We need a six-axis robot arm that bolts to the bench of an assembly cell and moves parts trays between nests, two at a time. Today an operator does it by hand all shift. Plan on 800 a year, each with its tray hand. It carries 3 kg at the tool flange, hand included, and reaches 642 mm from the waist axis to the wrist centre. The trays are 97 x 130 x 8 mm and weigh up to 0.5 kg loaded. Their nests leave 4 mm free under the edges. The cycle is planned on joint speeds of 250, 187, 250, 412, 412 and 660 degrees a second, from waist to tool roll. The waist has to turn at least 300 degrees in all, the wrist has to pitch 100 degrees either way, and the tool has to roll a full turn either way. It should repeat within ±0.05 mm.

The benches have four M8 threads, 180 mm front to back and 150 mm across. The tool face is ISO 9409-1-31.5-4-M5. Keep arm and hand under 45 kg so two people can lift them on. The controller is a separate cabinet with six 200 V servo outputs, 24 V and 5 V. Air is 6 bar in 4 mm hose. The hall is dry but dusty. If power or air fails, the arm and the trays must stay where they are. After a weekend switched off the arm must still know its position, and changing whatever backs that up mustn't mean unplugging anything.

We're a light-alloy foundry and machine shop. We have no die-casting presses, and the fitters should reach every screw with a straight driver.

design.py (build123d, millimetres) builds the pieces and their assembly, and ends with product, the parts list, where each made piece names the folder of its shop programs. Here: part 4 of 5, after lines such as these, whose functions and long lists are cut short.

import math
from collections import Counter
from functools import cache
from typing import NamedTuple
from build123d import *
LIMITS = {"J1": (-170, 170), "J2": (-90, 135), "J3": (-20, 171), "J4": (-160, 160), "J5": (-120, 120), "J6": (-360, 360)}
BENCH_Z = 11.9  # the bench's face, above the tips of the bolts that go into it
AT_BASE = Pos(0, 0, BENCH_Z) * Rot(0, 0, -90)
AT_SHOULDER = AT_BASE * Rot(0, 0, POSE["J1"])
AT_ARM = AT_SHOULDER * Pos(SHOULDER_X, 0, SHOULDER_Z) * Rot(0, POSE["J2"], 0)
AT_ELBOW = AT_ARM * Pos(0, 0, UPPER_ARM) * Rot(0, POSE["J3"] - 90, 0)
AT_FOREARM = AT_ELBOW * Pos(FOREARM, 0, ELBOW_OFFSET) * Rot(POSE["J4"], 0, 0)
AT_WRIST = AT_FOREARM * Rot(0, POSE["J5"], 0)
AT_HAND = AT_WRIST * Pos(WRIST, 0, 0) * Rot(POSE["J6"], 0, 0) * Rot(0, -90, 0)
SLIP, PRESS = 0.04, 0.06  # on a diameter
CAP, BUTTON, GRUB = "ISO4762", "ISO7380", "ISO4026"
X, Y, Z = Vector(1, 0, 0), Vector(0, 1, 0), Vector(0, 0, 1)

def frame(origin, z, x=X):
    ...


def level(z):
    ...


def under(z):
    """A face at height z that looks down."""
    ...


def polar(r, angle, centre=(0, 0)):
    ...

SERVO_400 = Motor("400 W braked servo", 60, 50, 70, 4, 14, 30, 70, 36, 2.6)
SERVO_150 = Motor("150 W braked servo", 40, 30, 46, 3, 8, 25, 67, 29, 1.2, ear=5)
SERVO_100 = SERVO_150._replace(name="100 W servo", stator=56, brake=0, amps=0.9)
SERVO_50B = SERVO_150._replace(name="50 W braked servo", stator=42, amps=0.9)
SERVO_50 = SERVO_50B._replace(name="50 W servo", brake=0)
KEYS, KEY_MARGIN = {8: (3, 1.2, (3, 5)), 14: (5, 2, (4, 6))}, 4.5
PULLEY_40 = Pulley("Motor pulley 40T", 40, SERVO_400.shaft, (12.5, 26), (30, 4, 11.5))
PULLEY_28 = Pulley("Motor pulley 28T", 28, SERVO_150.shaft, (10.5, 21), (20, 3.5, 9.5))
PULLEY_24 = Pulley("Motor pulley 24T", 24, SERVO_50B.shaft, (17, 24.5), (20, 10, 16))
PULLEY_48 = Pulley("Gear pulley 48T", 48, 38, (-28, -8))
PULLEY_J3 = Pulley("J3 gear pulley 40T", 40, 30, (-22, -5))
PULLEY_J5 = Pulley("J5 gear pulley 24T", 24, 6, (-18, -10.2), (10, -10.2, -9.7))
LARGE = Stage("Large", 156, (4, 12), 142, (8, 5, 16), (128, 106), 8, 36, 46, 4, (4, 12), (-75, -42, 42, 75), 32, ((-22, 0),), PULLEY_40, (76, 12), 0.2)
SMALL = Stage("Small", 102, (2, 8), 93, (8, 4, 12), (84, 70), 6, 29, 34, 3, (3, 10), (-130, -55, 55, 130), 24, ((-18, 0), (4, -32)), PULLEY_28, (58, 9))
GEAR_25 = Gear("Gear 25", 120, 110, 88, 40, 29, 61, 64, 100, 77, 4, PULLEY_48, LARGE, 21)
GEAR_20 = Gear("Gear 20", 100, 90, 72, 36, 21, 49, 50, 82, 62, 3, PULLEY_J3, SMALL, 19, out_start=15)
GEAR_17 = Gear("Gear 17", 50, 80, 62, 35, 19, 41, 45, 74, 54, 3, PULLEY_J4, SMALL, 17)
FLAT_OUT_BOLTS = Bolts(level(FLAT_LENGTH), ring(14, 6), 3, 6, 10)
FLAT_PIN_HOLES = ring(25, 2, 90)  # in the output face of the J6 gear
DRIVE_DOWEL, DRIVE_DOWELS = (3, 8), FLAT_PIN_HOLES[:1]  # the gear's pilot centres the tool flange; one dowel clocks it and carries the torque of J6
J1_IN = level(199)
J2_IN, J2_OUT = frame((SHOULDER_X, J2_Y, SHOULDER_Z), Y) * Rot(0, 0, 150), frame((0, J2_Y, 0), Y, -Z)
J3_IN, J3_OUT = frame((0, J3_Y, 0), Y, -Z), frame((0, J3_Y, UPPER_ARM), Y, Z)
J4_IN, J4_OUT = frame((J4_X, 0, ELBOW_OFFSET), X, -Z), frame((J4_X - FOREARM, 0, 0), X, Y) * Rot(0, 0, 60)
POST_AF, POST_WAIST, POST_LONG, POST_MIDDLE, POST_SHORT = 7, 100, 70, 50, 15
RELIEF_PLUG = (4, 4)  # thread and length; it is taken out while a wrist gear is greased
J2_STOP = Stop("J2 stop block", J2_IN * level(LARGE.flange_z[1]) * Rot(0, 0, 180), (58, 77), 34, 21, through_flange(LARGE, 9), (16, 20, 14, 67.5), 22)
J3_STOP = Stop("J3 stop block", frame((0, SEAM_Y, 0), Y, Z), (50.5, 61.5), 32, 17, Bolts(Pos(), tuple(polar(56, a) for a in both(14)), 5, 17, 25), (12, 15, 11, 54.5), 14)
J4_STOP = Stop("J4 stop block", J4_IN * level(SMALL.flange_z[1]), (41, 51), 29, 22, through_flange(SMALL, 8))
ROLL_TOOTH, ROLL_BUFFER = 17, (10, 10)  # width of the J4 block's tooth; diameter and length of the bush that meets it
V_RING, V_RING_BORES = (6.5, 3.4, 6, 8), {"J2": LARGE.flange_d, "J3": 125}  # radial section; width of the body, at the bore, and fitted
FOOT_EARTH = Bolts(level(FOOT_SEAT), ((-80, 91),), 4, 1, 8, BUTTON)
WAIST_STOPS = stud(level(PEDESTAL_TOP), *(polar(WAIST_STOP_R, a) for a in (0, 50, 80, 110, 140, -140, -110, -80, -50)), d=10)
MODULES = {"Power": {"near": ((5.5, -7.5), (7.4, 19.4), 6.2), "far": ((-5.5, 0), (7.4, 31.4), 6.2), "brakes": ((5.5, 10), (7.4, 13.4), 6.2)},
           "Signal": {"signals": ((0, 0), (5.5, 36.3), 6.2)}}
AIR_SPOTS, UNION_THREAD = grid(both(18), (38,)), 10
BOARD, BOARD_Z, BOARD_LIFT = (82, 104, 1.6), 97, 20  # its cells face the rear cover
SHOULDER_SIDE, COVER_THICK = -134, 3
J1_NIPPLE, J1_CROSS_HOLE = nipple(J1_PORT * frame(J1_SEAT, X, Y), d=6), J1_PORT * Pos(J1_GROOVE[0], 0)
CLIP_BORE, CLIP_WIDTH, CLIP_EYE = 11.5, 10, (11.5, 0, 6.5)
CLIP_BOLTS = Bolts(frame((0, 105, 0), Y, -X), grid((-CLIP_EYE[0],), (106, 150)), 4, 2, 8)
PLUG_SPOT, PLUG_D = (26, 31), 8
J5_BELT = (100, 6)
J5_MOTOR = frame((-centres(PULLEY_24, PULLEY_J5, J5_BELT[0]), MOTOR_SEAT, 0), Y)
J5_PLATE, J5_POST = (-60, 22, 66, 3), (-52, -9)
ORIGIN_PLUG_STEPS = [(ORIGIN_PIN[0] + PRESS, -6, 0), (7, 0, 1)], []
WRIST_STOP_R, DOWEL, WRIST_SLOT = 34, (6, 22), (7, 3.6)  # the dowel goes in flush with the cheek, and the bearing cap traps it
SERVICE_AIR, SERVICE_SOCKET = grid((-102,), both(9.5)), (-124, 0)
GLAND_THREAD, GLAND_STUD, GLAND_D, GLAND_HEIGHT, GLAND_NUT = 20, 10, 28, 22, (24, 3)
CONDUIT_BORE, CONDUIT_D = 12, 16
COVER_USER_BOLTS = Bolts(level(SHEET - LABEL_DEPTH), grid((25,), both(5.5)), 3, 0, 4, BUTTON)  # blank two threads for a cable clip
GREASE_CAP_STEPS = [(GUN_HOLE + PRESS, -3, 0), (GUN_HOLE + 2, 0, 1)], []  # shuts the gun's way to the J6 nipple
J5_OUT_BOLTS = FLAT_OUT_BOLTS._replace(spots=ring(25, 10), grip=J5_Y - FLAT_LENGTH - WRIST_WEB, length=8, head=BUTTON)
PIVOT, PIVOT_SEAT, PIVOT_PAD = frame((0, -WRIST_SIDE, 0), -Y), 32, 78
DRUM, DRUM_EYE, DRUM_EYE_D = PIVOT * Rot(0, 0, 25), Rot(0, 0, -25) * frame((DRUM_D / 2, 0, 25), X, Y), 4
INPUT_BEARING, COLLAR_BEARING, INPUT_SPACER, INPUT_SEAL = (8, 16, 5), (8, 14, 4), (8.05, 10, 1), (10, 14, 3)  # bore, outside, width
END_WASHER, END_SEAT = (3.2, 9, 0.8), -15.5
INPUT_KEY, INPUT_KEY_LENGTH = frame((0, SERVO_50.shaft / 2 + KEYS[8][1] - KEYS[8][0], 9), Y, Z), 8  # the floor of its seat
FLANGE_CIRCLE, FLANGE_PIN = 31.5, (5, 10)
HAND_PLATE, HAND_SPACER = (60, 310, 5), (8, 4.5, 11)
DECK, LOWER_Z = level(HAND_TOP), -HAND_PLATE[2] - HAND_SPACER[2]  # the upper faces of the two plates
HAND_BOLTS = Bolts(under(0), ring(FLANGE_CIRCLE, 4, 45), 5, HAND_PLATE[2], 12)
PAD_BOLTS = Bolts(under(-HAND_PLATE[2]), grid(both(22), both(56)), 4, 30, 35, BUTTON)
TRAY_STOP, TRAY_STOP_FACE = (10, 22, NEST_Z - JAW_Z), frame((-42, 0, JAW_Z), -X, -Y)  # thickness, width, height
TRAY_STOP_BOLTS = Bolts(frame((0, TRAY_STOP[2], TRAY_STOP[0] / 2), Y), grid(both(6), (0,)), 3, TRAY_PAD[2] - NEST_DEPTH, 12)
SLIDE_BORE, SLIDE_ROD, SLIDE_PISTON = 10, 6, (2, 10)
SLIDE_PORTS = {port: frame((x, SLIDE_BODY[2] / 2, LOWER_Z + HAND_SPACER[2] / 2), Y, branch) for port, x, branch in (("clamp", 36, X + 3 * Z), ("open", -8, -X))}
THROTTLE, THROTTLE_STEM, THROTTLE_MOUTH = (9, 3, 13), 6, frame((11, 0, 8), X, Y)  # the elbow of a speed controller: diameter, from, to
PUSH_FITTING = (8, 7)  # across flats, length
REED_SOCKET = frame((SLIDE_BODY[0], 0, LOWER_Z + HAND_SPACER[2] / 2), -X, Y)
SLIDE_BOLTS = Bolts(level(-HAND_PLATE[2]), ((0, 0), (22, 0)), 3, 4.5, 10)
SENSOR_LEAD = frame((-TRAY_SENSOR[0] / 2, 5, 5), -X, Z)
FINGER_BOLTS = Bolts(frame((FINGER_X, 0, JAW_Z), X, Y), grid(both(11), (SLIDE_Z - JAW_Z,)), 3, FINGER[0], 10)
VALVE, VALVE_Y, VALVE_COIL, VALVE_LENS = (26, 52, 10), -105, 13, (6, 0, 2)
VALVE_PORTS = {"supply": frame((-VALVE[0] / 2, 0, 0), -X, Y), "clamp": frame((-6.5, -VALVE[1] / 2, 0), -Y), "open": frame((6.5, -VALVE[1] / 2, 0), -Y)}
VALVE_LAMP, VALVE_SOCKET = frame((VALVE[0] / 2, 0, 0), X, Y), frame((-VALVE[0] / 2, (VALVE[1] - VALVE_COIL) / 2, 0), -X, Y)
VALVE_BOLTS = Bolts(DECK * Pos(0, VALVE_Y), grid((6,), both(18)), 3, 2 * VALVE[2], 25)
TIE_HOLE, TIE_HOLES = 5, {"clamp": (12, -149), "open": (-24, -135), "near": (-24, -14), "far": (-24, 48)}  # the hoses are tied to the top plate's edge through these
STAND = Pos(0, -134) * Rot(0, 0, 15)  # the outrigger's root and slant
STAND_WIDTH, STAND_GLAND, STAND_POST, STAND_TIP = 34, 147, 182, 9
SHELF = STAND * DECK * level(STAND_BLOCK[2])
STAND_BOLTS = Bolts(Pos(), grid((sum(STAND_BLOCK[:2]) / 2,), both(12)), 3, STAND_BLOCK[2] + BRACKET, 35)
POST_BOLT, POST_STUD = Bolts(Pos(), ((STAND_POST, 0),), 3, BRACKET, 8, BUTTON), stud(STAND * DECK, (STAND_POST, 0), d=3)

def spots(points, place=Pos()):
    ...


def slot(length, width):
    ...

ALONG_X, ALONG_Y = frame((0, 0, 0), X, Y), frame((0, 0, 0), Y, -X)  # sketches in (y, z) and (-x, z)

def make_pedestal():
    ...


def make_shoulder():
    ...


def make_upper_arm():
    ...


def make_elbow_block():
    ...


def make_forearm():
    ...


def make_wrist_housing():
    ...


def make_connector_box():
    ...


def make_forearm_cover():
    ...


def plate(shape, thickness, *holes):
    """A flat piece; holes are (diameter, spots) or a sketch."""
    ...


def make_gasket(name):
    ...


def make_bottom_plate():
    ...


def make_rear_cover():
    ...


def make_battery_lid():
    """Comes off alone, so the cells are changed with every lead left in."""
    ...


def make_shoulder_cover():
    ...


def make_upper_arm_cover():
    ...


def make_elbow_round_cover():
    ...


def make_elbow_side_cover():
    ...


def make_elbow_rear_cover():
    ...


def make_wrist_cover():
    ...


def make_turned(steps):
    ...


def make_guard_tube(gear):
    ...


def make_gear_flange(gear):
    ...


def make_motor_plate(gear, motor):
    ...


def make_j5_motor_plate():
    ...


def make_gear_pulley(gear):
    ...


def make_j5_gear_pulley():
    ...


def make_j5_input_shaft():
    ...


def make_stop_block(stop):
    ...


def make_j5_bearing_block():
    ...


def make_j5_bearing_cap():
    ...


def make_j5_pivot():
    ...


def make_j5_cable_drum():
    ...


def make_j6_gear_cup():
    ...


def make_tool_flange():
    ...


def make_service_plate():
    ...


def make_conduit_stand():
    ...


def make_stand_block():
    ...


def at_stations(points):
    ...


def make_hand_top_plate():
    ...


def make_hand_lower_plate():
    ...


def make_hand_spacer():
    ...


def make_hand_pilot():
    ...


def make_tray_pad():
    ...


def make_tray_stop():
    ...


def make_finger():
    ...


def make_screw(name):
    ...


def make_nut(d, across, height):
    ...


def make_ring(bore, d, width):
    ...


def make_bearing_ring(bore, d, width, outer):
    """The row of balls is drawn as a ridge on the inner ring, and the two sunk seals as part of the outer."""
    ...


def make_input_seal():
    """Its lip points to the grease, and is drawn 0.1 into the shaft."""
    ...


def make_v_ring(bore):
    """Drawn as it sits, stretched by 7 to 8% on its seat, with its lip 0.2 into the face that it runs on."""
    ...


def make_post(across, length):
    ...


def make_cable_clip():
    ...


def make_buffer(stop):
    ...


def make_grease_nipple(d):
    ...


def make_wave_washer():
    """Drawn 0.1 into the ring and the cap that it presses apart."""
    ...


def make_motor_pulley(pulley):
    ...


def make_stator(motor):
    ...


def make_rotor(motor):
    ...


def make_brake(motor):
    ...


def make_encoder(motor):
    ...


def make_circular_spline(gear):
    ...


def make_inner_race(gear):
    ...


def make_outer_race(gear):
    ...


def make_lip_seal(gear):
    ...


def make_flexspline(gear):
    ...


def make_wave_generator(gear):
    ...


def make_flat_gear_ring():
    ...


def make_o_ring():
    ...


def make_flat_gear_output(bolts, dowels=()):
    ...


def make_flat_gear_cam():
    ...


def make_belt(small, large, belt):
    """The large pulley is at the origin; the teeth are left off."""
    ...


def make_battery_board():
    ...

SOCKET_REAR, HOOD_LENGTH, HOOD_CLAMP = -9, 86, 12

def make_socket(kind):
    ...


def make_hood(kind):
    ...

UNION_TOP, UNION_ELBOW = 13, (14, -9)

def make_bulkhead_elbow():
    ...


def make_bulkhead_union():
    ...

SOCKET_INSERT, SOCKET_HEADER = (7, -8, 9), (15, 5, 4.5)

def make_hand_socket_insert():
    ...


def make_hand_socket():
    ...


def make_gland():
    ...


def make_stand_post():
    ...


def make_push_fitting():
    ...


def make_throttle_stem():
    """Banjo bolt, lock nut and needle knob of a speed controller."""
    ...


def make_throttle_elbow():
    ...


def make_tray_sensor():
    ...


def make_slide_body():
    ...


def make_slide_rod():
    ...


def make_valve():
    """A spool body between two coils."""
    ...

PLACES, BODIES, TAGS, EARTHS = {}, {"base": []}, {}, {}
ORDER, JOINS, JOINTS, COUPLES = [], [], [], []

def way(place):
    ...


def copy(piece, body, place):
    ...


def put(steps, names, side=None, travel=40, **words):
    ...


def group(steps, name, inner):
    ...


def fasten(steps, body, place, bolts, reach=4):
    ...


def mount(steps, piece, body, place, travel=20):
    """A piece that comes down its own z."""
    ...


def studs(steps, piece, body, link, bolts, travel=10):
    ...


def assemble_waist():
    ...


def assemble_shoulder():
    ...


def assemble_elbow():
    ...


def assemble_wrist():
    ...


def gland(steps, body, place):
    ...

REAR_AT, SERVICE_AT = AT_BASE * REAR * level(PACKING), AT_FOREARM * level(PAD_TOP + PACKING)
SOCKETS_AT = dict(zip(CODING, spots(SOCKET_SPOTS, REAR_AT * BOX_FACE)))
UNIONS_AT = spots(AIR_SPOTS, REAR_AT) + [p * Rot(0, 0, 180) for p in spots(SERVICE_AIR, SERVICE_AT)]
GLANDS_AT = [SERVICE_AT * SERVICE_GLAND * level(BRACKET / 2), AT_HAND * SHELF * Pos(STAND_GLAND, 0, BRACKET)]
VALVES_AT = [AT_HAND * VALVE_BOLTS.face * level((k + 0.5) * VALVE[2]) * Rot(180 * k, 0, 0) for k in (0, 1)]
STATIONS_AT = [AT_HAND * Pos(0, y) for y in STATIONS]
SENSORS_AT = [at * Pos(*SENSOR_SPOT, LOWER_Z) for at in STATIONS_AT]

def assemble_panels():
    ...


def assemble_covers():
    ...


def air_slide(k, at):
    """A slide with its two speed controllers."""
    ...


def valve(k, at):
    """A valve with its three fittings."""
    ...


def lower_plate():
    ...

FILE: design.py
def assemble_hand():
    steps, thickness = [], HAND_PLATE[2]
    top = put(steps, copy("Hand top plate", "hand", AT_HAND))
    JOINS.append([mount(steps, "Flange dowel", "hand", AT_HAND * Pos(FLANGE_CIRCLE / 2, 0, -thickness)), top, "press"])
    JOINS.append([mount(steps, "Hand pilot", "hand", AT_HAND), top, "press"])
    for k, at in enumerate(STATIONS_AT, 1):
        put(steps, air_slide(k, at), -way(at))
        fasten(steps, "hand", at, SLIDE_BOLTS)
    for k, at in enumerate(VALVES_AT, 1):
        put(steps, valve(k, at), way(AT_HAND), 20)
    fasten(steps, "hand", AT_HAND, VALVE_BOLTS)
    for tier in (1, 2):
        z = -tier * (thickness + HAND_SPACER[2])
        put(steps, [copy("Hand spacer", "hand", p) for p in spots(at_stations(PAD_BOLTS.spots), AT_HAND * level(z))], -way(AT_HAND))
        if tier == 1:
            put(steps, lower_plate(), -way(AT_HAND))
    for k, at in enumerate(STATIONS_AT, 1):
        put(steps, copy("Tray pad", "hand", at), -way(at))
        fasten(steps, "hand", at, PAD_BOLTS)
        put(steps, copy("Tray stop", "hand", at * TRAY_STOP_FACE), -way(at), 20)
        fasten(steps, "hand", at * TRAY_STOP_FACE, TRAY_STOP_BOLTS)
        mount(steps, "Finger", f"finger {k}", at * FINGER_BOLTS.face)
        fasten(steps, f"finger {k}", at, FINGER_BOLTS)
    mount(steps, "Stand block", "hand", AT_HAND * STAND * DECK)
    studs(steps, "Stand post", "hand", AT_HAND, POST_STUD)
    shelf = []
    put(shelf, copy("Conduit stand", "hand", AT_HAND * SHELF))
    gland(shelf, "hand", GLANDS_AT[1])
    put(steps, group(ORDER, "shelf", shelf), way(AT_HAND), 20)
    fasten(steps, "hand", AT_HAND * STAND * DECK, STAND_BOLTS)
    fasten(steps, "hand", AT_HAND * SHELF, POST_BOLT)
    put(ORDER, group(ORDER, "hand", steps), -way(AT_HAND), 20)
    fasten(ORDER, "hand", AT_HAND, HAND_BOLTS, 40)


for stage_of_work in (assemble_waist, assemble_shoulder, assemble_elbow, assemble_wrist, assemble_panels, assemble_covers, assemble_hand):
    stage_of_work()

# Rails, all from the controller's cabinet, whose two-channel stop circuit cuts the first two:
#   servo phases 200 V, one amplifier an axis, 2.6 A on J1 and J2, 1.2 A on J3 and 0.9 A on the rest, three times that for a second: CN1, arm harnesses, each motor's power socket
#   brakes 24 V 0.3 A, one output each for J1, J2, J3 and J5: a housing of their own in CN1, arm harnesses, pins 5 and 6 of the motor's socket
#   encoders 5 V 0.4 A and one screened twisted pair each: CN2, signal lead, battery board, arm harnesses, each encoder's socket
#   encoder backup 3.6 V: five cells on the battery board, each behind a diode
#   hand 24 V 0.1 A and its return, and for each clamp two valve outputs of 20 mA and three inputs (open, clamped, tray): CN2, battery board, arm harnesses, hand socket, conduit
#   protective earth: a wire from CN1 to each motor, and one to each of the seven castings; the sockets' shells lie on the connector box's bare, faced slope
AXES = list(LIMITS)
HAND_RAILS = {"H_24V": "plus", "H_RET": "minus"}  # each is dealt out by a splice on the hand
HAND_LINES = {"coil": ("H{}_CLAMP", "H_RET", "H{}_OPEN"), "sensors": ("H_24V", "H{}_CLAMPED", "H{}_OPENED"), "tray": ("H_24V", "H{}_TRAY", "H_RET")}
HAND_GROUPS = [[*(net.format(k) for nets in HAND_LINES.values() for net in nets if net not in HAND_RAILS), rail] for k, rail in enumerate(HAND_RAILS, 1)]
HAND_NETS = [net for nets in HAND_GROUPS for net in nets]
HAND_AMPS = {net: 0.1 if net in HAND_RAILS else 0.02 for net in HAND_NETS}
SUPPLY_LINES, DATA_LINES = (("+5V", "red"), ("GND", "black"), ("VBAT", "orange")), (("{}_SDP", "blue"), ("{}_SDN", "violet"), ("SCREEN", "grey"))
MOTOR_LINES, BRAKE_LINES = (("{}_U", "red"), ("{}_V", "white"), ("{}_W", "black"), ("PE", "green-yellow")), (("{}_BK", "yellow"), ("{}_BK_RET", "brown"))
SIGNAL_PINS = ["+5V", "GND", "+5V", "GND"] + [net.format(axis) for axis in AXES for net, _ in DATA_LINES] + HAND_NETS
ARM_PINS = {ref: [net.format(axis) for axis in axes for net, _ in SUPPLY_LINES + DATA_LINES] + rest for ref, axes, rest in (("J2", AXES[:5], []), ("J3", AXES[5:], HAND_NETS))}
HOSE, DATA_PAIR = {"kind": "PU hose 4 mm black", "d": 4}, {"kind": "3x0.08 screened twisted pair with drain wire, FEP, torsion robot cable", "d": 2}
# The arm's wiring parts at plug pairs and hose couplings behind the shoulder's and the elbow's covers, so each belt comes off over the nearest plugs
SECTION = {"box": 0, "base": 0, "J1": 0, "shoulder": 0, "J2": 0, "upper arm": 1, "J3": 1, "elbow": 1, "J4": 1, "forearm": 2, "J5": 2, "wrist": 2, "J6": 2}
PARTINGS = {"shoulder": (AT_SHOULDER * Pos(138, 0, 378) * Rot(0, -20, 0), {"power": (0, -57), "24V": (0, -46), "encoders": (0, -37), "air1": (6, -22), "air2": (-6, -22)}),
            "elbow": (AT_ELBOW * Pos(0, -42, 90), {"J5": (-68, 8), "J6": (-54, 8), "encoders": (-60, -8), "hand1": (-42, -8), "hand2": (-38, 6), "air1": (-22, -2), "air2": (-10, -2)})}
# The elbow's pairs are small and their branches differ in length, so that a cord draws the finished plugs through J3 one behind the other; the hoses follow
ELBOW_BRANCHES = {"hand2": 116, "hand1": 136, "encoders": 147, "J6": 158, "J5": 173, "air1": 111, "air2": 105}


def point(place, *xyz):
    return (place * Pos(*xyz)).position


def points(place, *many):
    return [point(place, *xyz) for xyz in many]


def wire_end(on, by, place, **words):
    return {"on": on, "by": by, "at": place.position, "out": way(place), "row": Plane(place).x_dir, **words}


def module(kind, name, by):
    return wire_end(f"{kind} socket-1", by, SOCKETS_AT[kind] * frame((*MODULES[kind][name][0], SOCKET_REAR), -Z, Y))


def tie(post, place, at, along):
    return {"tie": post, "at": point(place, *at), "along": point(place, *along) - place.position}


def clip(k):
    return {"by": f"Cable clip-{k}", "at": point(CLIP_BOLTS.at(AT_ARM).places()[k - 1], *CLIP_EYE), "along": way(AT_ARM)}


class Lines:
    """Deals out the pins of each plug in turn, and lists wires and cables by the harness that they lie in."""

    def __init__(self, count):
        self.pins, self.parts = Counter(), [{"wires": [], "cables": []} for _ in range(count)]

    def lead(self, ends, cores, cable=None):
        """Takes cores of (net, wire, amps) through the ends, one harness between each two."""
        for part, a, b in zip(self.parts, ends, ends[1:]):
            rows = [[net, str(self.pins[a] + n), str(self.pins[b] + n), wire, amps] for n, (net, wire, amps) in enumerate(cores, 1)]
            if cable:
                part["cables"].append({**cable, "from": a, "to": b, "cores": rows})
            else:
                part["wires"] += [[net, f"{a}.{first}", f"{b}.{last}", wire, amps] for net, first, last, wire, amps in rows]
        self.pins.update(dict.fromkeys(ends, len(cores)))


def cores(lines, axis, size, amps):
    return [(net.format(axis), f"{size} {colour}".strip(), amps * (net not in ("PE", "SCREEN"))) for net, colour in lines]


@cache
def arm_lines():
    def ends(source, shoulder, elbow, load, section):
        return [source, f"shoulder_{shoulder}", f"elbow_{elbow}"][:section + 1] + [load]
    lines, fine = Lines(3), "AWG28 PTFE flex torsion"
    for k, axis in enumerate(AXES, 1):
        motor, section = TAGS[axis]["motor"], SECTION[axis]
        lines.lead(ends("far" if section else "near", "power", axis, f"m{k}", section), cores(MOTOR_LINES, axis, f"AWG{20 if motor is SERVO_400 else 24} PTFE flex torsion", motor.amps))
        if motor.brake:
            lines.lead(ends("brakes", "24V", "hand1", f"m{k}", section), cores(BRAKE_LINES, axis, fine, 0.3))
        encoder = ends("board3" if axis == "J6" else "board2", "encoders", "encoders", f"e{k}", section)
        lines.lead(encoder, cores(SUPPLY_LINES, axis, fine, 0.06))
        lines.lead(encoder, cores(DATA_LINES, axis, "", 0.02), DATA_PAIR)
    for body in EARTHS:
        lines.lead(ends("far" if SECTION[body] else "near", "power", "J6", f"pe_{body.split()[-1]}", SECTION[body]), cores(MOTOR_LINES[3:], body, "AWG20 PTFE flex torsion", 0))
    for k, nets in enumerate(HAND_GROUPS, 1):
        lines.lead(ends("board3", "24V", f"hand{k}", "hand", 2), [(net, f"{fine} grey", HAND_AMPS[net]) for net in nets])
    return lines


def loads(section):
    """The motor and encoder plugs and the earth rings of one section."""
    ends, ring_way = {}, {"box": -Z, "base": -way(AT_BASE * ALONG_X), "shoulder": -way(AT_SHOULDER * ALONG_X), "upper arm": -way(AT_ARM), "elbow": way(AT_ELBOW), "forearm": -way(AT_FOREARM * ALONG_X), "wrist": way(AT_WRIST * ALONG_Y)}
    for k, axis in enumerate(AXES, 1):
        if SECTION[axis] == section:
            motor = TAGS[axis]["motor"]
            power, signal = (TAGS[axis]["at"] * frame((0, motor.square / 2, z), Y) for z in motor.sockets())
            ends[f"m{k}"], ends[f"e{k}"] = wire_end(TAGS[axis]["stator"], "Micro-Fit 2x3", power), wire_end(TAGS[axis]["encoder"], "JST PH 6", signal)
    for body, (name, bolts) in EARTHS.items():
        if SECTION[body] == section:
            ends[f"pe_{body.split()[-1]}"] = {"on": name, "by": f"ring M{bolts.d}", "at": bolts.places()[0].position, "out": ring_way[body], "row": way(bolts.face)}
    return ends


def halves(parting, names, side, other):
    """One half of some of a parting's pairs; the half that comes from the base has side -1."""
    place, pairs = PARTINGS[parting]
    ends = {}
    for name in names:
        end = f"{parting}_{name}"
        by = "fitting" if name in AIR_PAIRS else f"{'Micro-Fit' if name in ('power', *AXES) else 'DF11'} 2x{arm_lines().pins[end] // 2}"
        ends[end] = {"body": parting, "by": by, "at": point(place, *pairs[name]), "out": way(place) * side, "row": Plane(place).x_dir, "mates": f"{other}.{end}", "keyed": "numbered sleeve"}
    return ends


PLUG_PAIRS, AIR_PAIRS = ("power", "24V", "encoders"), ("air1", "air2")
J1_AT, J2_AT, J3_AT, J4_AT = AT_BASE * J1_IN, AT_SHOULDER * J2_IN, AT_ELBOW * J3_IN, AT_ELBOW * J4_IN
IN_ARM = {"after": "@tool flange"}  # the ties are closed with each joint in the middle of its range


def base_harness():
    ends = {**loads(0), **halves("shoulder", PLUG_PAIRS, -1, "Upper arm"), **{name: module("Power", name, f"Micro-Fit 2x{math.ceil(arm_lines().pins[name] / 2)}") for name in MODULES["Power"]},
            **{f"board{ref[1]}": {"board": "Battery board-1", "ref": ref} for ref in ARM_PINS}}
    holds = {"box": {"at": point(AT_BASE, -106, 16, 182), "along": way(AT_BASE * ALONG_X) - Z / 2}, "rim": tie(TAGS["base post"], AT_BASE, (-65, 6, 122), (0, 0, -1)),
             "base": tie(TAGS["J1"]["post"], J1_AT, (-12, 0, -134), (0, 0, 1)), "waist": tie(TAGS["shoulder post"][0], AT_SHOULDER, (-2.5, -64, 292), (0, -1, 0)),
             "fork": {"at": point(AT_SHOULDER, 70, -123, 302), "along": way(AT_SHOULDER * ALONG_X)}, "front": tie(TAGS["barrel post"], AT_SHOULDER, (137.5, -47, 324), (0.4, 0.2, 1))}
    runs = [
        *([name, length, *points(AT_BASE, (-128, 21, 196)), "box"] for name, length in zip(MODULES["Power"], (45, 45, 55))),
        {"via": ["box", 85, *points(AT_BASE, (-78, 9, 158)), "rim", 150, *points(AT_BASE, (-63, 3, 62), (-48, 0, 37), (-24, 0, 38)), "base"], "cover": "braid"},
        ["box", 100, *points(AT_BASE, (-84, 0, 168), (-78, -26, 164)), "pe_base"],
        ["near", 90, *points(AT_BASE, (-128, 24, 203), (-112, 14, 190), (-116, 2, 178), (-127, 0, 184)), "pe_box"],
        ["board2", 165, *points(AT_BASE, (-70, 32, 100), (-52, 18, 44), (-24, 4, 38)), "base"],
        ["board3", 135, *points(AT_BASE, (-66, -32, 66), (-48, -18, 40), (-24, -4, 38)), "base"],
        ["base", 150, *points(J1_AT, (-8, 15, -154), (14, 48, -140), (44, 56, -108)), "m1"],
        ["base", 130, *points(J1_AT, (-5, 14, -158), (18, 48, -162), (44, 54, -156)), "e1"],
        ["base", 290, *points(AT_SHOULDER, (-4, 0, 160), (-4, 0, 240), (-3, -6, 270), (-2, -30, 289)), "waist"],
        {"via": ["waist", 115, *points(AT_SHOULDER, (6, -100, 295), (36, -122, 300)), "fork", 130, *points(AT_SHOULDER, (100, -112, 298), (120, -70, 296)), "front"], "cover": "braid"},
        *(["front", 56, f"shoulder_{name}"] for name in PLUG_PAIRS),
        {"via": ["fork", 185, *points(AT_SHOULDER, (94, -124, 326), (80, -116, 368), (56, -82, 378), (34, -54, 374)), "m2"], "cover": "sleeve"},
        ["fork", 145, *points(AT_SHOULDER, (90, -126, 324), (70, -126, 366), (40, -112, 374)), "e2"],
        ["front", 110, *points(AT_SHOULDER, (134, -26, 346), (126, 0, 350), (130, 14, 350)), "pe_shoulder"],
    ]
    return {"name": "Base", **IN_ARM, "ends": ends, "holds": holds, "runs": runs, **arm_lines().parts[0]}


def upper_arm_harness():
    ends = {**loads(1), **halves("shoulder", PLUG_PAIRS, 1, "Base"), **halves("shoulder", AIR_PAIRS, 1, "Base air"),
            **halves("elbow", ELBOW_BRANCHES, -1, "Forearm")}
    holds = {"barrel": tie(TAGS["J2"]["post"], J2_AT, (-12.5, 0, -100), (0, 0, 1)), "low": clip(1), "high": clip(2), "elbow": tie(TAGS["J3"]["post"], J3_AT, (-8.5, 0, -74), (0, 0, -1)),
             "fork": {"at": point(AT_ELBOW, -50, 18, 62), "along": point(AT_ELBOW, -0.3, 1, 0.3) - AT_ELBOW.position}}
    runs = [
        *([f"shoulder_{name}", 175 + y, *points(AT_SHOULDER, (120 + x / 2, y - 14, 406), (106, -88, 392), (105, -80, 361)), "barrel"] for name, (x, y) in PARTINGS["shoulder"][1].items()),
        ["barrel", 270, *points(AT_ARM, (0, 12, 0), (0, 88, -2), (0, 111, 10), (0, 117, 40)), "low"],
        ["low", 45, "high"],
        ["low", 60, "pe_arm"],
        ["high", 235, *points(AT_ARM, (0, 119, 205), (0, 116, 235), (0, 92, 245), (0, 28, 245)), "elbow"],
        ["elbow", 105, *points(J3_AT, (-6, 14, -100), (14, 38, -104), (30, 42, -94)), "m3"],
        ["elbow", 125, *points(J3_AT, (-2, 12, -112), (12, 36, -132), (30, 42, -138)), "e3"],
        ["elbow", 115, *points(AT_ELBOW, (8, -34, 24), (12, -15, 52), (4, 18, 66)), "pe_elbow"],
        {"via": ["elbow", 115, *points(AT_ELBOW, (-10, -36, 22), (-32, -18, 46)), "fork"], "cover": "sleeve"},
        ["fork", 70, *points(AT_ELBOW, (-54, 44, 78), (-54, 42, 96)), "m4"],
        ["fork", 80, *points(AT_ELBOW, (-66, 44, 76), (-72, 42, 96)), "e4"],
        *(["elbow", ELBOW_BRANCHES[name], *points(AT_ELBOW, (0, -42, 18), (x / 2, y / 2 - 46, 44), (x, y - 42, 68)), f"elbow_{name}"] for name, (x, y) in PARTINGS["elbow"][1].items()),
    ]
    part = arm_lines().parts[1]
    return {"name": "Upper arm", **IN_ARM, "ends": ends, "holds": holds, "runs": runs, "wires": part["wires"],
            "cables": part["cables"] + [{**HOSE, "from": f"shoulder_{name}", "to": f"elbow_{name}"} for name in AIR_PAIRS]}


def forearm_harness():
    ends = {**loads(2), **halves("elbow", ELBOW_BRANCHES, 1, "Upper arm"), "hand": wire_end("Hand socket insert-1", "JST SH 12", SERVICE_AT * Pos(*SERVICE_SOCKET) * under(SOCKET_INSERT[1])),
            **{f"out{k}": wire_end(f"Bulkhead elbow-{k}", "fitting", UNIONS_AT[k + 1] * frame((UNION_ELBOW[0], 0, UNION_ELBOW[1]), X, Y)) for k in (1, 2)}}
    holds = {"box": tie(TAGS["J4"]["post"], AT_ELBOW, (-30, -40.6, 131), (0, 0, 1)), "root": tie(TAGS["J5"]["post"], AT_FOREARM * J5_MOTOR * Pos(*J5_POST), (0, 8.5, -47), (1, 0, 0)),
             "cheek": tie(TAGS["cheek post"][0], AT_FOREARM, (-83, -62, -26), (1, 0, -0.3)), "drum": tie("J5 cable drum-1", AT_WRIST * DRUM * DRUM_EYE, (0, 5.5, 2.7), (1, 0, 0)),
             "wrist": {"at": point(AT_WRIST, -6, -24, 16), "along": point(AT_WRIST, -0.1, 0.1, 1) - AT_WRIST.position}}
    coil = [point(AT_FOREARM * PIVOT, *polar(r, 270 + 45 * k), 29) for k, r in enumerate((31, 31, 31, 30, 29, 27, 24, 19))]
    runs = [
        *([f"elbow_{name}", {"air2": 48, "J5": 62, "J6": 50, "encoders": 58}.get(name, 43), "box"] for name in ELBOW_BRANCHES),
        ["box", 325, *points(AT_ELBOW, (-34, -42, 162), (-58, -24, 174), (-82, -8, 158), (-66, 0, 136)), *points(J4_AT, (0, 0, -30), (0, 0, 38)), "root"],
        ["root", 102, *points(AT_FOREARM, (-144, 12, 6), (-146, 28, 24), (-142, 16, 42)), "out2"],
        ["root", 102, *points(AT_FOREARM, (-144, -8, 6), (-146, -26, 24), (-142, -16, 42)), "out1"],
        ["root", 29, *points(AT_FOREARM, (-153, 5, 0)), "m5"],
        ["root", 80, *points(AT_FOREARM, (-150, -8, -8), (-158, -28, -12)), "e5"],
        ["root", 100, *points(AT_FOREARM, (-146, -8, 12), (-138, -26, 28), (-122, -18, 30), (-123, -2, 36)), "hand"],
        ["root", 110, *points(AT_FOREARM, (-149, -18, 8), (-143, -46, 10), (-115, -56, 7)), "pe_forearm"],
        ["root", 134, *points(AT_FOREARM, (-148, -18, -3), (-144, -48, -10), (-118, -61, -17)), "cheek"],
        {"via": ["cheek", 262, *points(AT_FOREARM, (-40, -63, -33)), *coil, "drum", 90, *points(AT_WRIST * PIVOT, (9, 12, 28), (-2, 11, 24), (-4, 3, 14), (-3, 0, 2), (-4, 5, -8)), "wrist"], "cover": "braid"},
        ["wrist", 60, *points(AT_WRIST, (-2, -19, 32), (6, -9, 41), (3, -1, 40)), "m6"],
        ["wrist", 56, *points(AT_WRIST, (-8, -21, 31), (-13, -11, 39), (-18, -2, 35)), "e6"],
        ["wrist", 80, *points(AT_WRIST, (-9, -16, 29), (-10, 4, 33), (-18, 17, 35), (-27, 12, 39)), "pe_wrist"],
    ]
    part = arm_lines().parts[2]
    return {"name": "Forearm", **IN_ARM, "ends": ends, "holds": holds, "runs": runs, "wires": part["wires"],
            "cables": part["cables"] + [{**HOSE, "from": f"elbow_air{k}", "to": f"out{k}"} for k in (1, 2)]}


def base_air():
    """The hoses pass the lower tie of J1 by, and twist over the whole height of the pedestal."""
    ends = {**halves("shoulder", AIR_PAIRS, -1, "Upper arm"), **{f"in{k}": wire_end(f"Bulkhead union-{k}", "fitting", UNIONS_AT[k - 1] * under(-UNION_TOP)) for k in (1, 2)}}
    holds = {"waist": tie(TAGS["shoulder post"][0], AT_SHOULDER, (-4.5, -64, 281), (0, -1, 0)), "front": tie(TAGS["barrel post"], AT_SHOULDER, (138.5, -22, 323), (0.3, 0, 1))}
    runs = [
        *([f"in{k}", 400, *points(AT_BASE, (-50, 14 * side, 36), (-6, 4 * side, 52), (4, 3 * side, 100)), *points(AT_SHOULDER, (7, 3 * side, 160), (7, 3 * side, 240), (6, -18, 274)), "waist"] for k, side in ((1, 1), (2, -1))),
        {"via": ["waist", 250, *points(AT_SHOULDER, (10, -100, 284), (50, -118, 288), (96, -92, 285), (120, -40, 292)), "front"], "cover": "ties"},
        *(["front", 60, f"shoulder_{name}"] for name in AIR_PAIRS),
    ]
    return {"name": "Base air", **IN_ARM, "ends": ends, "holds": holds, "runs": runs, "cables": [{**HOSE, "from": f"in{k}", "to": f"shoulder_air{k}"} for k in (1, 2)]}


def signal_lead():
    lines, ends = Lines(1), {"cn2": module("Signal", "signals", "JST PHD 2x17"), "board": {"board": "Battery board-1", "ref": "J1"}}
    lines.lead(list(ends), 2 * cores(SUPPLY_LINES[:2], "", "AWG26", 0.2))
    for axis in AXES:
        lines.lead(list(ends), cores(DATA_LINES, axis, "", 0.02), DATA_PAIR)
    lines.lead(list(ends), [(net, "grey", HAND_AMPS[net]) for net in HAND_NETS], {"kind": "12x0.08 cable with numbered cores", "d": 4.8})
    return {"name": "Signal lead", **IN_ARM, "ends": ends, **lines.parts[0], "holds": {"rim": tie(TAGS["base post"], AT_BASE, (-60, -8, 130), (0, 0, -1))},
            "runs": [{"via": ["cn2", 145, *points(AT_BASE, (-130, -20, 197), (-105, -20, 184), (-70, -12, 160)), "rim", 130, *points(AT_BASE, (-52, -6, 100), (-46, 16, 84), (-64, 34, 76)), "board"], "cover": "braid"}]}


def valve_port(k, port):
    return wire_end(TAGS[f"valve {k} {port}"], "fitting", VALVES_AT[k - 1] * VALVE_PORTS[port] * level(PUSH_FITTING[1]))

def slide_port(k, port):
    return wire_end(TAGS[f"slide {k} {port}"], "fitting", STATIONS_AT[k - 1] * SLIDE_PORTS[port] * THROTTLE_MOUTH)


def conduit():
    """The wires are drawn through the conduit before the plug is soldered on."""
    arm, size = AT_HAND * STAND, "AWG26 flex black"
    lanes = {"rail1": (80, -4.8, -3.1), "rail2": (88, -4.8, 1), "rail3": (72, 4.5, -1)}  # where the two hoses and the sleeve are tied in the outrigger's slot
    ends = {"plug": wire_end("Hand socket insert-1", "M8 12", SERVICE_AT * frame((*SERVICE_SOCKET, SOCKET_INSERT[2]), Z, Y), exit=way(GLANDS_AT[0]), fitted_in_place=True)}
    sources, wires = {net: f"plug.{pin}" for pin, net in enumerate(HAND_NETS, 1)}, []
    for (net, name), z in zip(HAND_RAILS.items(), (-8, -13)):
        ends[name] = {"body": "hand", "by": "splice", "at": point(AT_HAND, -23, -98, z), "along": -way(AT_HAND * ALONG_Y)}
        wires.append([net, sources[net], f"{name}.1", size, HAND_AMPS[net]])
        sources[net] = f"{name}.1"
    for k in (1, 2):
        ends[f"air{k}"], ends[f"port{k}"] = wire_end(f"Bulkhead elbow-{k}", "fitting", UNIONS_AT[k + 1] * level(UNION_TOP)), valve_port(k, "supply")
        ends[f"coil{k}"] = wire_end(f"Valve-{k}", "JST PH 3", VALVES_AT[k - 1] * VALVE_SOCKET, keyed="numbered sleeve")
        ends[f"sensors{k}"] = wire_end(f"Air slide body-{k}", "JST GH 3", STATIONS_AT[k - 1] * REED_SOCKET, keyed="numbered sleeve")
        ends[f"tray{k}"] = wire_end(f"Tray sensor-{k}", "lead", SENSORS_AT[k - 1] * SENSOR_LEAD, pitch=1)
        wires += [[net.format(k), sources[net.format(k)], f"{name}{k}.{pin}", size, 0.02] for name, nets in HAND_LINES.items() for pin, net in enumerate(nets, 1)]
    holds = {name: {"by": f"Conduit gland-{k}", "at": point(GLANDS_AT[k - 1], 0, 0, 10), "along": way(GLANDS_AT[k - 1])} for k, name in ((1, "top"), (2, "stand"))}
    holds.update({name: tie("Hand top plate-1", arm, at, (-1, 0, 0)) for name, at in lanes.items()})
    holds.update({name: tie("Hand lower plate-1", AT_HAND, (-26, y, LOWER_Z + 1.7), (0, 1, 0)) for name, y in (("near", -74), ("far", 0))})
    holds["rear"] = {"at": point(AT_HAND, -8, -120, -10.5), "along": -way(AT_HAND * ALONG_X)}
    loop = points(AT_FOREARM, (-212, -2, 97), (-258, -17, 110), (-265, -59, 126), (-226, -94, 131), (-134, -133, 122), (-48, -144, 105), (38, -134, 75), (114, -115, 25), (138, -100, -9))

    def slack(name, reach):
        y = lanes[name][1]
        return [*points(arm, (STAND_GLAND + reach / 2, y, 8), (STAND_GLAND + reach, y, -5), (STAND_GLAND + reach - 6, y, -17), (138, y, -16), (110, y, -3)), name]
    runs = [
        ["plug", 39, "top"],
        ["air1", 90, *points(AT_FOREARM, (-104, -11, 88), (-125, -8, 100)), "top"],
        ["air2", 90, *points(AT_FOREARM, (-104, 11, 88), (-125, 8, 100)), "top"],
        {"via": ["top", 604, *loop, "stand"], "cover": f"conduit {CONDUIT_BORE}"},
        ["stand", 150, *slack("rail1", 18), 188, *points(AT_HAND, (56, -123, -7), (30, -126, -11), (-25, -128, -12), (-47, -121, -4), (-39, -107, 7)), "port1"],
        ["stand", 132, *slack("rail2", 10), 196, *points(AT_HAND, (56, -124, -4), (30, -131, -11), (-25, -132.5, -12), (-50, -122, 0), (-39, -107, 16)), "port2"],
        {"via": ["stand", 108, *points(arm, (143, 3, 6), (125, 4.5, -1)), "rail3", 80, *points(AT_HAND, (48, -117, -5), (28, -119, -10.5)), "rear"], "cover": "sleeve"},
        *(["rear", 32, name] for name in HAND_RAILS.values()),
        ["rear", 58, *points(AT_HAND, (-30, -122, -8), (-35, -131, -7), (-29, -139, -9)), "tray1"],
        ["rear", 76, *points(AT_HAND, (-29, -114, -8), (-34, -98, 0), (-28, -86, 8)), "coil1"],
        ["rear", 66, *points(AT_HAND, (-33, -120, -7), (-39, -124, 6), (-28, -126, 17)), "coil2"],
        ["rear", 54, *points(AT_HAND, (-27, -114, -8), (-32, -98, -10)), "sensors1"],
        ["rear", 60, *points(AT_HAND, (-25, -114, -13), (-29, -94, -14)), "near", 76, "far"],
        ["far", 58, *points(AT_HAND, (-29, 20, -12), (-33, 34, -11), (-27, 41, -11)), "tray2"],
        ["far", 102, *points(AT_HAND, (-28, 34, -14), (-32, 72, -12), (-30, 87, -10)), "sensors2"],
    ]
    return {"name": "Conduit", "ends": ends, "holds": holds, "runs": runs, "cables": [{**HOSE, "from": f"air{k}", "to": f"port{k}"} for k in (1, 2)], "wires": wires}


HOSE_COLOURS = {"clamp": "yellow", "open": "black"}


def edge_tie(name, offset, along):
    return tie("Hand top plate-1", AT_HAND * DECK * Pos(*TIE_HOLES[name]), offset, along)


def near_hose(port, hold, *run):
    return {"name": f"{port.title()} hose 1", "ends": {"valve": valve_port(1, port), "slide": slide_port(1, port)}, "holds": {"edge": edge_tie(port, *hold)},
            "runs": [["valve", *run, "slide"]], "cables": [{"kind": f"PU hose 4 mm {HOSE_COLOURS[port]}", "d": 4, "from": "valve", "to": "slide"}]}


def far_hoses():
    """From the upper valve, behind the tool flange, to the second slide."""
    ends = {f"{unit}_{port}": end(2, port) for unit, end in (("valve", valve_port), ("slide", slide_port)) for port in SLIDE_PORTS}
    holds = {name: edge_tie(name, (-2, 0, 4.2), (0, 1, 0)) for name in ("near", "far")}
    runs = [
        ["valve_clamp", 65, "near"],
        ["valve_open", 73, "near"],
        ["near", 63, "far"],
        ["far", 124, *points(AT_HAND, (-16, 70, 8), (12, 86, 14), (37, 99, 18), (44, 113, 13)), "slide_clamp"],
        ["far", 98, *points(AT_HAND, (-34, 75, 4), (-46, 100, -6), (-36, 117, -10)), "slide_open"],
    ]
    return {"name": "Hoses 2", "ends": ends, "holds": holds, "runs": runs,
            "cables": [{"kind": f"PU hose 4 mm {colour}", "d": 4, "from": f"valve_{port}", "to": f"slide_{port}"} for port, colour in HOSE_COLOURS.items()]}


def machine_cable(k, kind, length):
    """From the plug to the bench, and on to the controller."""
    hood = SOCKETS_AT[kind] * level(HOOD_LENGTH)
    bench = {"by": "open", "at": [hood.position.X, 360, BENCH_Z + 8], "out": -Y}
    return {"name": f"Machine cable {k}", "ends": {"plug": wire_end(f"{kind} socket-1", "heavy-duty", hood, drawn=f"{kind} plug-1", keyed="coding rib"), "bench": bench},
            "runs": [["plug", length, "bench"]], "cables": [{"kind": f"servo {kind.lower()} cable black", "d": 13, "from": "plug", "to": "bench"}]}


def earth_lead():
    """From the foot to the cell's earth bar."""
    ends = {"foot": {"on": TAGS["foot earth"], "by": f"ring M{FOOT_EARTH.d}", "at": FOOT_EARTH.at(AT_BASE).places()[0].position, "out": Y, "row": Z},
            "bench": {"by": "open", "at": point(AT_BASE, -220, 70, 4), "out": -Y}}
    return {"name": "Earth lead", "ends": ends, "runs": [["foot", 140, point(AT_BASE, -150, 88, 34), "bench"]], "wires": [["PE", "foot.1", "bench.1", "2.5 mm2 green-yellow"]]}


HARNESSES = [
    base_harness(), upper_arm_harness(), forearm_harness(), base_air(), signal_lead(), conduit(),
    near_hose("clamp", ((0, -7.5, 1.6), (1, 0, 0)), 30, "edge", 120, *points(AT_HAND, (31, -147, 7), (38, -124, 13), (42, -100, 17), (44, -73, 15))),
    near_hose("open", ((-6, 0, 2.4), (-0.1, 1, -0.1)), 63, point(AT_HAND, -11, -157, 12), "edge", 98, *points(AT_HAND, (-39, -105, -2), (-46, -80, -8), (-35, -63, -10))), far_hoses(),
    machine_cable(1, "Power", 202), machine_cable(2, "Signal", 202), earth_lead(),
]

# At the joint: rated and peak N m, the lesser of what the gear bears and (motor x belt - the gear's drag) x ratio x 0.95, and degrees a second at up to 6000 rpm
# The seals and bearings of the hollow gears drag 0.5, 0.32 and 0.27 N m at their inputs
RATINGS = {"J1": (87, 217, 250), "J2": (87, 217, 187), "J3": (34, 100, 250), "J4": (8.7, 43, 412), "J5": (5.4, 19, 412), "J6": (3.7, 12, 660)}
CLAMP_FORCE = round(0.6 * math.pi / 2 * (SLIDE_BORE**2 - SLIDE_ROD**2))  # N, at 6 bar


def placed(name, piece):
    return [place * piece for place in PLACES[name]]


if __name__ == "__main__":
    assembly = Compound(children=[
        *placed("Pedestal", make_pedestal()),  # Pedestal
        *placed("Gear 25 flange", make_gear_flange(GEAR_25)),  # Gear 25 flange
        *placed("Waist stop pin", make_screw(f"{CAP} M{WAIST_STOPS.d}x{WAIST_STOPS.length}")),  # Waist stop pin
        *placed("Gear 25 circular spline", make_circular_spline(GEAR_25)),  # Gear 25 circular spline
        *placed("Gear 25 inner race", make_inner_race(GEAR_25)),  # Gear 25 inner race
        *placed("Gear 25 outer race", make_outer_race(GEAR_25)),  # Gear 25 outer race
        *placed("Gear 25 lip seal", make_lip_seal(GEAR_25)),  # Gear 25 lip seal
        *placed("Gear 25 flexspline", make_flexspline(GEAR_25)),  # Gear 25 flexspline
        *placed("Gear 25 wave generator", make_wave_generator(GEAR_25)),  # Gear 25 wave generator
        *placed("Gear 25 guard tube", make_guard_tube(GEAR_25)),  # Gear 25 guard tube
        *placed("Gear pulley 48T", make_gear_pulley(GEAR_25)),  # Gear pulley 48T
        *placed("Shoulder", make_shoulder()),  # Shoulder
        *placed("Grease nipple", make_grease_nipple(4)),  # Grease nipple
        *placed("Waist grease nipple", make_grease_nipple(J1_NIPPLE.d)),  # Waist grease nipple
        *placed("Relief plug", make_screw("{} M{}x{}".format(BUTTON, *RELIEF_PLUG))),  # Relief plug
        *placed("J2 seam seal", make_v_ring(V_RING_BORES["J2"])),  # J2 seam seal
        *placed("J3 seam seal", make_v_ring(V_RING_BORES["J3"])),  # J3 seam seal
        *placed("Waist tie post", make_post(POST_AF, POST_WAIST)),  # Waist tie post
        *placed("Tie post", make_post(POST_AF, POST_MIDDLE)),  # Tie post
        *placed("Long tie post", make_post(POST_AF, POST_LONG)),  # Long tie post
        *placed("Motor pulley 40T", make_motor_pulley(PULLEY_40)),  # Motor pulley 40T
        *placed("400 W braked servo stator", make_stator(SERVO_400)),  # 400 W braked servo stator
        *placed("400 W braked servo rotor", make_rotor(SERVO_400)),  # 400 W braked servo rotor
        *placed("400 W braked servo encoder", make_encoder(SERVO_400)),  # 400 W braked servo encoder
        *placed("400 W braked servo brake", make_brake(SERVO_400)),  # 400 W braked servo brake
        *placed("Large motor plate", make_motor_plate(GEAR_25, SERVO_400)),  # Large motor plate
        *placed("Large belt", make_belt(PULLEY_40, PULLEY_48, LARGE.belt)),  # Large belt
        *placed("J2 stop block", make_stop_block(J2_STOP)),  # J2 stop block
        *placed("J2 buffer", make_buffer(J2_STOP)),  # J2 buffer
        *placed("Gear 20 circular spline", make_circular_spline(GEAR_20)),  # Gear 20 circular spline
        *placed("Gear 20 inner race", make_inner_race(GEAR_20)),  # Gear 20 inner race
        *placed("Gear 20 outer race", make_outer_race(GEAR_20)),  # Gear 20 outer race
        *placed("Gear 20 lip seal", make_lip_seal(GEAR_20)),  # Gear 20 lip seal
        *placed("Gear 20 flexspline", make_flexspline(GEAR_20)),  # Gear 20 flexspline
        *placed("Gear 20 wave generator", make_wave_generator(GEAR_20)),  # Gear 20 wave generator
        *placed("Gear 20 guard tube", make_guard_tube(GEAR_20)),  # Gear 20 guard tube
        *placed("J3 gear pulley 40T", make_gear_pulley(GEAR_20)),  # J3 gear pulley 40T
        *placed("Upper arm", make_upper_arm()),  # Upper arm
        *placed("Cable clip", make_cable_clip()),  # Cable clip
        *placed("Elbow block", make_elbow_block()),  # Elbow block
        *placed("Gear 20 flange", make_gear_flange(GEAR_20)),  # Gear 20 flange
        *placed("Gear 17 flange", make_gear_flange(GEAR_17)),  # Gear 17 flange
        *placed("J4 stop block", make_stop_block(J4_STOP)),  # J4 stop block
        *placed("J4 buffer", make_ring(DOWEL[0] - PRESS, *ROLL_BUFFER)),  # J4 buffer
        *placed("J3 stop block", make_stop_block(J3_STOP)),  # J3 stop block
        *placed("J3 buffer", make_buffer(J3_STOP)),  # J3 buffer
        *placed("Motor pulley 28T", make_motor_pulley(PULLEY_28)),  # Motor pulley 28T
        *placed("150 W braked servo stator", make_stator(SERVO_150)),  # 150 W braked servo stator
        *placed("150 W braked servo rotor", make_rotor(SERVO_150)),  # 150 W braked servo rotor
        *placed("150 W braked servo encoder", make_encoder(SERVO_150)),  # 150 W braked servo encoder
        *placed("150 W braked servo brake", make_brake(SERVO_150)),  # 150 W braked servo brake
        *placed("Small motor plate", make_motor_plate(GEAR_20, SERVO_150)),  # Small motor plate
        *placed("Small belt", make_belt(PULLEY_28, PULLEY_J3, SMALL.belt)),  # Small belt
        *placed("Gear 17 circular spline", make_circular_spline(GEAR_17)),  # Gear 17 circular spline
        *placed("Gear 17 inner race", make_inner_race(GEAR_17)),  # Gear 17 inner race
        *placed("Gear 17 outer race", make_outer_race(GEAR_17)),  # Gear 17 outer race
        *placed("Gear 17 lip seal", make_lip_seal(GEAR_17)),  # Gear 17 lip seal
        *placed("Gear 17 flexspline", make_flexspline(GEAR_17)),  # Gear 17 flexspline
        *placed("Gear 17 wave generator", make_wave_generator(GEAR_17)),  # Gear 17 wave generator
        *placed("Gear 17 guard tube", make_guard_tube(GEAR_17)),  # Gear 17 guard tube
        *placed("J4 gear pulley 40T", make_gear_pulley(GEAR_17)),  # J4 gear pulley 40T
        *placed("Forearm", make_forearm()),  # Forearm
        *placed("Short tie post", make_post(POST_AF, POST_SHORT)),  # Short tie post
        *placed("100 W servo stator", make_stator(SERVO_100)),  # 100 W servo stator
        *placed("100 W servo rotor", make_rotor(SERVO_100)),  # 100 W servo rotor
        *placed("100 W servo encoder", make_encoder(SERVO_100)),  # 100 W servo encoder
        *placed("50 W servo stator", make_stator(SERVO_50)),  # 50 W servo stator
        *placed("50 W servo rotor", make_rotor(SERVO_50)),  # 50 W servo rotor
        *placed("50 W servo encoder", make_encoder(SERVO_50)),  # 50 W servo encoder
        *placed("Wrist housing", make_wrist_housing()),  # Wrist housing
        *placed("J5 cable drum", make_j5_cable_drum()),  # J5 cable drum
        *placed("Origin plug", make_turned(ORIGIN_PLUG_STEPS)),  # Origin plug
        *placed("J5 circular spline", make_flat_gear_ring()),  # J5 circular spline
        *placed("J5 flexspline", make_flat_gear_output(J5_OUT_BOLTS)),  # J5 flexspline
        *placed("J5 O-ring", make_o_ring()),  # J5 O-ring
        *placed("J5 pivot", make_j5_pivot()),  # J5 pivot
        *placed("Stop dowel", make_turned(([(DOWEL[0], 0, DOWEL[1])], []))),  # Stop dowel
        *placed("Wave washer", make_wave_washer()),  # Wave washer
        *placed("J5 bearing cap", make_j5_bearing_cap()),  # J5 bearing cap
        *placed("Pivot bearing inner", make_bearing_ring(25, 37, 7, False)),  # Pivot bearing inner
        *placed("Pivot bearing outer", make_bearing_ring(25, 37, 7, True)),  # Pivot bearing outer
        *placed("J5 bearing block", make_j5_bearing_block()),  # J5 bearing block
        *placed("Input bearing inner", make_bearing_ring(*INPUT_BEARING, False)),  # Input bearing inner
        *placed("Input bearing outer", make_bearing_ring(*INPUT_BEARING, True)),  # Input bearing outer
        *placed("Collar bearing inner", make_bearing_ring(*COLLAR_BEARING, False)),  # Collar bearing inner
        *placed("Collar bearing outer", make_bearing_ring(*COLLAR_BEARING, True)),  # Collar bearing outer
        *placed("Input spacer", make_ring(*INPUT_SPACER)),  # Input spacer
        *placed("Input seal", make_input_seal()),  # Input seal
        *placed("J5 input shaft", make_j5_input_shaft()),  # J5 input shaft
        *placed("J5 wave generator", make_flat_gear_cam()),  # J5 wave generator
        *placed("Input key", plate(slot(INPUT_KEY_LENGTH, KEYS[8][0]), KEYS[8][0])),  # Input key
        *placed("J5 gear pulley 24T", make_j5_gear_pulley()),  # J5 gear pulley 24T
        *placed("End washer", make_ring(*END_WASHER)),  # End washer
        *placed("Motor pulley 24T", make_motor_pulley(PULLEY_24)),  # Motor pulley 24T
        *placed("50 W braked servo stator", make_stator(SERVO_50B)),  # 50 W braked servo stator
        *placed("50 W braked servo rotor", make_rotor(SERVO_50B)),  # 50 W braked servo rotor
        *placed("50 W braked servo encoder", make_encoder(SERVO_50B)),  # 50 W braked servo encoder
        *placed("50 W braked servo brake", make_brake(SERVO_50B)),  # 50 W braked servo brake
        *placed("J5 motor plate", make_j5_motor_plate()),  # J5 motor plate
        *placed("J5 belt", make_belt(PULLEY_24, PULLEY_J5, J5_BELT)),  # J5 belt
        *placed("J6 wave generator", make_flat_gear_cam()),  # J6 wave generator
        *placed("J6 gear cup", make_j6_gear_cup()),  # J6 gear cup
        *placed("J6 circular spline", make_flat_gear_ring()),  # J6 circular spline
        *placed("J6 flexspline", make_flat_gear_output(FLAT_OUT_BOLTS, FLAT_PIN_HOLES)),  # J6 flexspline
        *placed("J6 O-ring", make_o_ring()),  # J6 O-ring
        *placed("Tool flange", make_tool_flange()),  # Tool flange
        *placed("Drive dowel", make_turned(([(DRIVE_DOWEL[0], 0, DRIVE_DOWEL[1])], []))),  # Drive dowel
        *placed("Rear cover", make_rear_cover()),  # Rear cover
        *placed("Board spacer", make_nut(3, 5.5, BOARD_LIFT)),  # Board spacer
        *placed("Battery board", make_battery_board()),  # Battery board
        *placed("Bulkhead union", make_bulkhead_union()),  # Bulkhead union
        *placed("Panel nut", make_nut(UNION_THREAD, 13, 3)),  # Panel nut
        *placed("Connector box", make_connector_box()),  # Connector box
        *placed("Power socket", make_socket("Power")),  # Power socket
        *placed("Signal socket", make_socket("Signal")),  # Signal socket
        *placed("Service plate", make_service_plate()),  # Service plate
        *placed("Conduit gland", make_gland()),  # Conduit gland
        *placed("Gland nut", make_nut(GLAND_THREAD, *GLAND_NUT)),  # Gland nut
        *placed("Hand socket", make_hand_socket()),  # Hand socket
        *placed("Hand socket insert", make_hand_socket_insert()),  # Hand socket insert
        *placed("Bulkhead elbow", make_bulkhead_elbow()),  # Bulkhead elbow
        *placed("Bottom gasket", make_gasket("Bottom")),  # Bottom gasket
        *placed("Rear gasket", make_gasket("Rear")),  # Rear gasket
        *placed("Battery gasket", make_gasket("Battery")),  # Battery gasket
        *placed("Shoulder gasket", make_gasket("Shoulder")),  # Shoulder gasket
        *placed("Upper arm gasket", make_gasket("Upper arm")),  # Upper arm gasket
        *placed("Elbow round gasket", make_gasket("Elbow round")),  # Elbow round gasket
        *placed("Elbow side gasket", make_gasket("Elbow side")),  # Elbow side gasket
        *placed("Elbow rear gasket", make_gasket("Elbow rear")),  # Elbow rear gasket
        *placed("Forearm gasket", make_gasket("Forearm")),  # Forearm gasket
        *placed("Service gasket", make_gasket("Service")),  # Service gasket
        *placed("Wrist gasket", make_gasket("Wrist")),  # Wrist gasket
        *placed("Bottom plate", make_bottom_plate()),  # Bottom plate
        *placed("Battery lid", make_battery_lid()),  # Battery lid
        *placed("Shoulder cover", make_shoulder_cover()),  # Shoulder cover
        *placed("Upper arm cover", make_upper_arm_cover()),  # Upper arm cover
        *placed("Elbow round cover", make_elbow_round_cover()),  # Elbow round cover
        *placed("Blanking plug", make_turned(([(PLUG_D + 1, -5, -COVER_THICK), (PLUG_D, -COVER_THICK, 0), (PLUG_D + 2, 0, 1)], []))),  # Blanking plug
        *placed("Elbow side cover", make_elbow_side_cover()),  # Elbow side cover
        *placed("Elbow rear cover", make_elbow_rear_cover()),  # Elbow rear cover
        *placed("Forearm cover", make_forearm_cover()),  # Forearm cover
        *placed("Wrist cover", make_wrist_cover()),  # Wrist cover
        *placed("Grease cap", make_turned(GREASE_CAP_STEPS)),  # Grease cap
        *placed("Blanking screw", make_screw(f"{BUTTON} M{COVER_USER_BOLTS.d}x{COVER_USER_BOLTS.length}")),  # Blanking screw
        *placed("Washer", make_ring(8.4, 16, 1.6)),  # Washer
        *placed("Power plug", make_hood("Power")),  # Power plug
        *placed("Signal plug", make_hood("Signal")),  # Signal plug
        *placed("Hand top plate", make_hand_top_plate()),  # Hand top plate
        *placed("Flange dowel", make_turned(([(FLANGE_PIN[0], 0, 10)], []))),  # Flange dowel
        *placed("Hand pilot", make_hand_pilot()),  # Hand pilot
        *placed("Air slide body", make_slide_body()),  # Air slide body
        *placed("Air slide rod", make_slide_rod()),  # Air slide rod
        *placed("Valve", make_valve()),  # Valve
        *placed("Valve lens", make_turned(([VALVE_LENS], []))),  # Valve lens
        *placed("Push fitting", make_push_fitting()),  # Push fitting
        *placed("Speed controller stem", make_throttle_stem()),  # Speed controller stem
        *placed("Speed controller elbow", make_throttle_elbow()),  # Speed controller elbow
        *placed("Tray sensor", make_tray_sensor()),  # Tray sensor
        *placed("Hand spacer", make_hand_spacer()),  # Hand spacer
        *placed("Hand lower plate", make_hand_lower_plate()),  # Hand lower plate
        *placed("Tray pad", make_tray_pad()),  # Tray pad
        *placed("Tray stop", make_tray_stop()),  # Tray stop
        *placed("Finger", make_finger()),  # Finger
        *placed("Conduit stand", make_conduit_stand()),  # Conduit stand
        *placed("Stand block", make_stand_block()),  # Stand block
        *placed("Stand post", make_stand_post()),  # Stand post
        *placed("Cap screw M3x35", make_screw("ISO4762 M3x35")),  # Cap screw M3x35
        *placed("Cap screw M5x16", make_screw("ISO4762 M5x16")),  # Cap screw M5x16
        *placed("Set screw M4x6", make_screw("ISO4026 M4x6")),  # Set screw M4x6
        *placed("Cap screw M4x30", make_screw("ISO4762 M4x30")),  # Cap screw M4x30
        *placed("Cap screw M4x16", make_screw("ISO4762 M4x16")),  # Cap screw M4x16
        *placed("Cap screw M4x10", make_screw("ISO4762 M4x10")),  # Cap screw M4x10
        *placed("Cap screw M4x12", make_screw("ISO4762 M4x12")),  # Cap screw M4x12
        *placed("Cap screw M4x8", make_screw("ISO4762 M4x8")),  # Cap screw M4x8
        *placed("Set screw M3x5", make_screw("ISO4026 M3x5")),  # Set screw M3x5
        *placed("Cap screw M3x25", make_screw("ISO4762 M3x25")),  # Cap screw M3x25
        *placed("Cap screw M4x50", make_screw("ISO4762 M4x50")),  # Cap screw M4x50
        *placed("Cap screw M3x12", make_screw("ISO4762 M3x12")),  # Cap screw M3x12
        *placed("Cap screw M3x8", make_screw("ISO4762 M3x8")),  # Cap screw M3x8
        *placed("Cap screw M3x10", make_screw("ISO4762 M3x10")),  # Cap screw M3x10
        *placed("Button screw M3x8", make_screw("ISO7380 M3x8")),  # Button screw M3x8
        *placed("Button screw M3x6", make_screw("ISO7380 M3x6")),  # Button screw M3x6
        *placed("Button screw M4x8", make_screw("ISO7380 M4x8")),  # Button screw M4x8
        *placed("Button screw M4x12", make_screw("ISO7380 M4x12")),  # Button screw M4x12
        *placed("Button screw M3x10", make_screw("ISO7380 M3x10")),  # Button screw M3x10
        *placed("Button screw M4x10", make_screw("ISO7380 M4x10")),  # Button screw M4x10
        *placed("Cap screw M8x30", make_screw("ISO4762 M8x30")),  # Cap screw M8x30
        *placed("Cap screw M5x25", make_screw("ISO4762 M5x25")),  # Cap screw M5x25
        *placed("Cap screw M4x20", make_screw("ISO4762 M4x20")),  # Cap screw M4x20
        *placed("Button screw M4x6", make_screw("ISO7380 M4x6")),  # Button screw M4x6
        *placed("Button screw M4x35", make_screw("ISO7380 M4x35")),  # Button screw M4x35
        *placed("Cap screw M5x12", make_screw("ISO4762 M5x12")),  # Cap screw M5x12
    ])
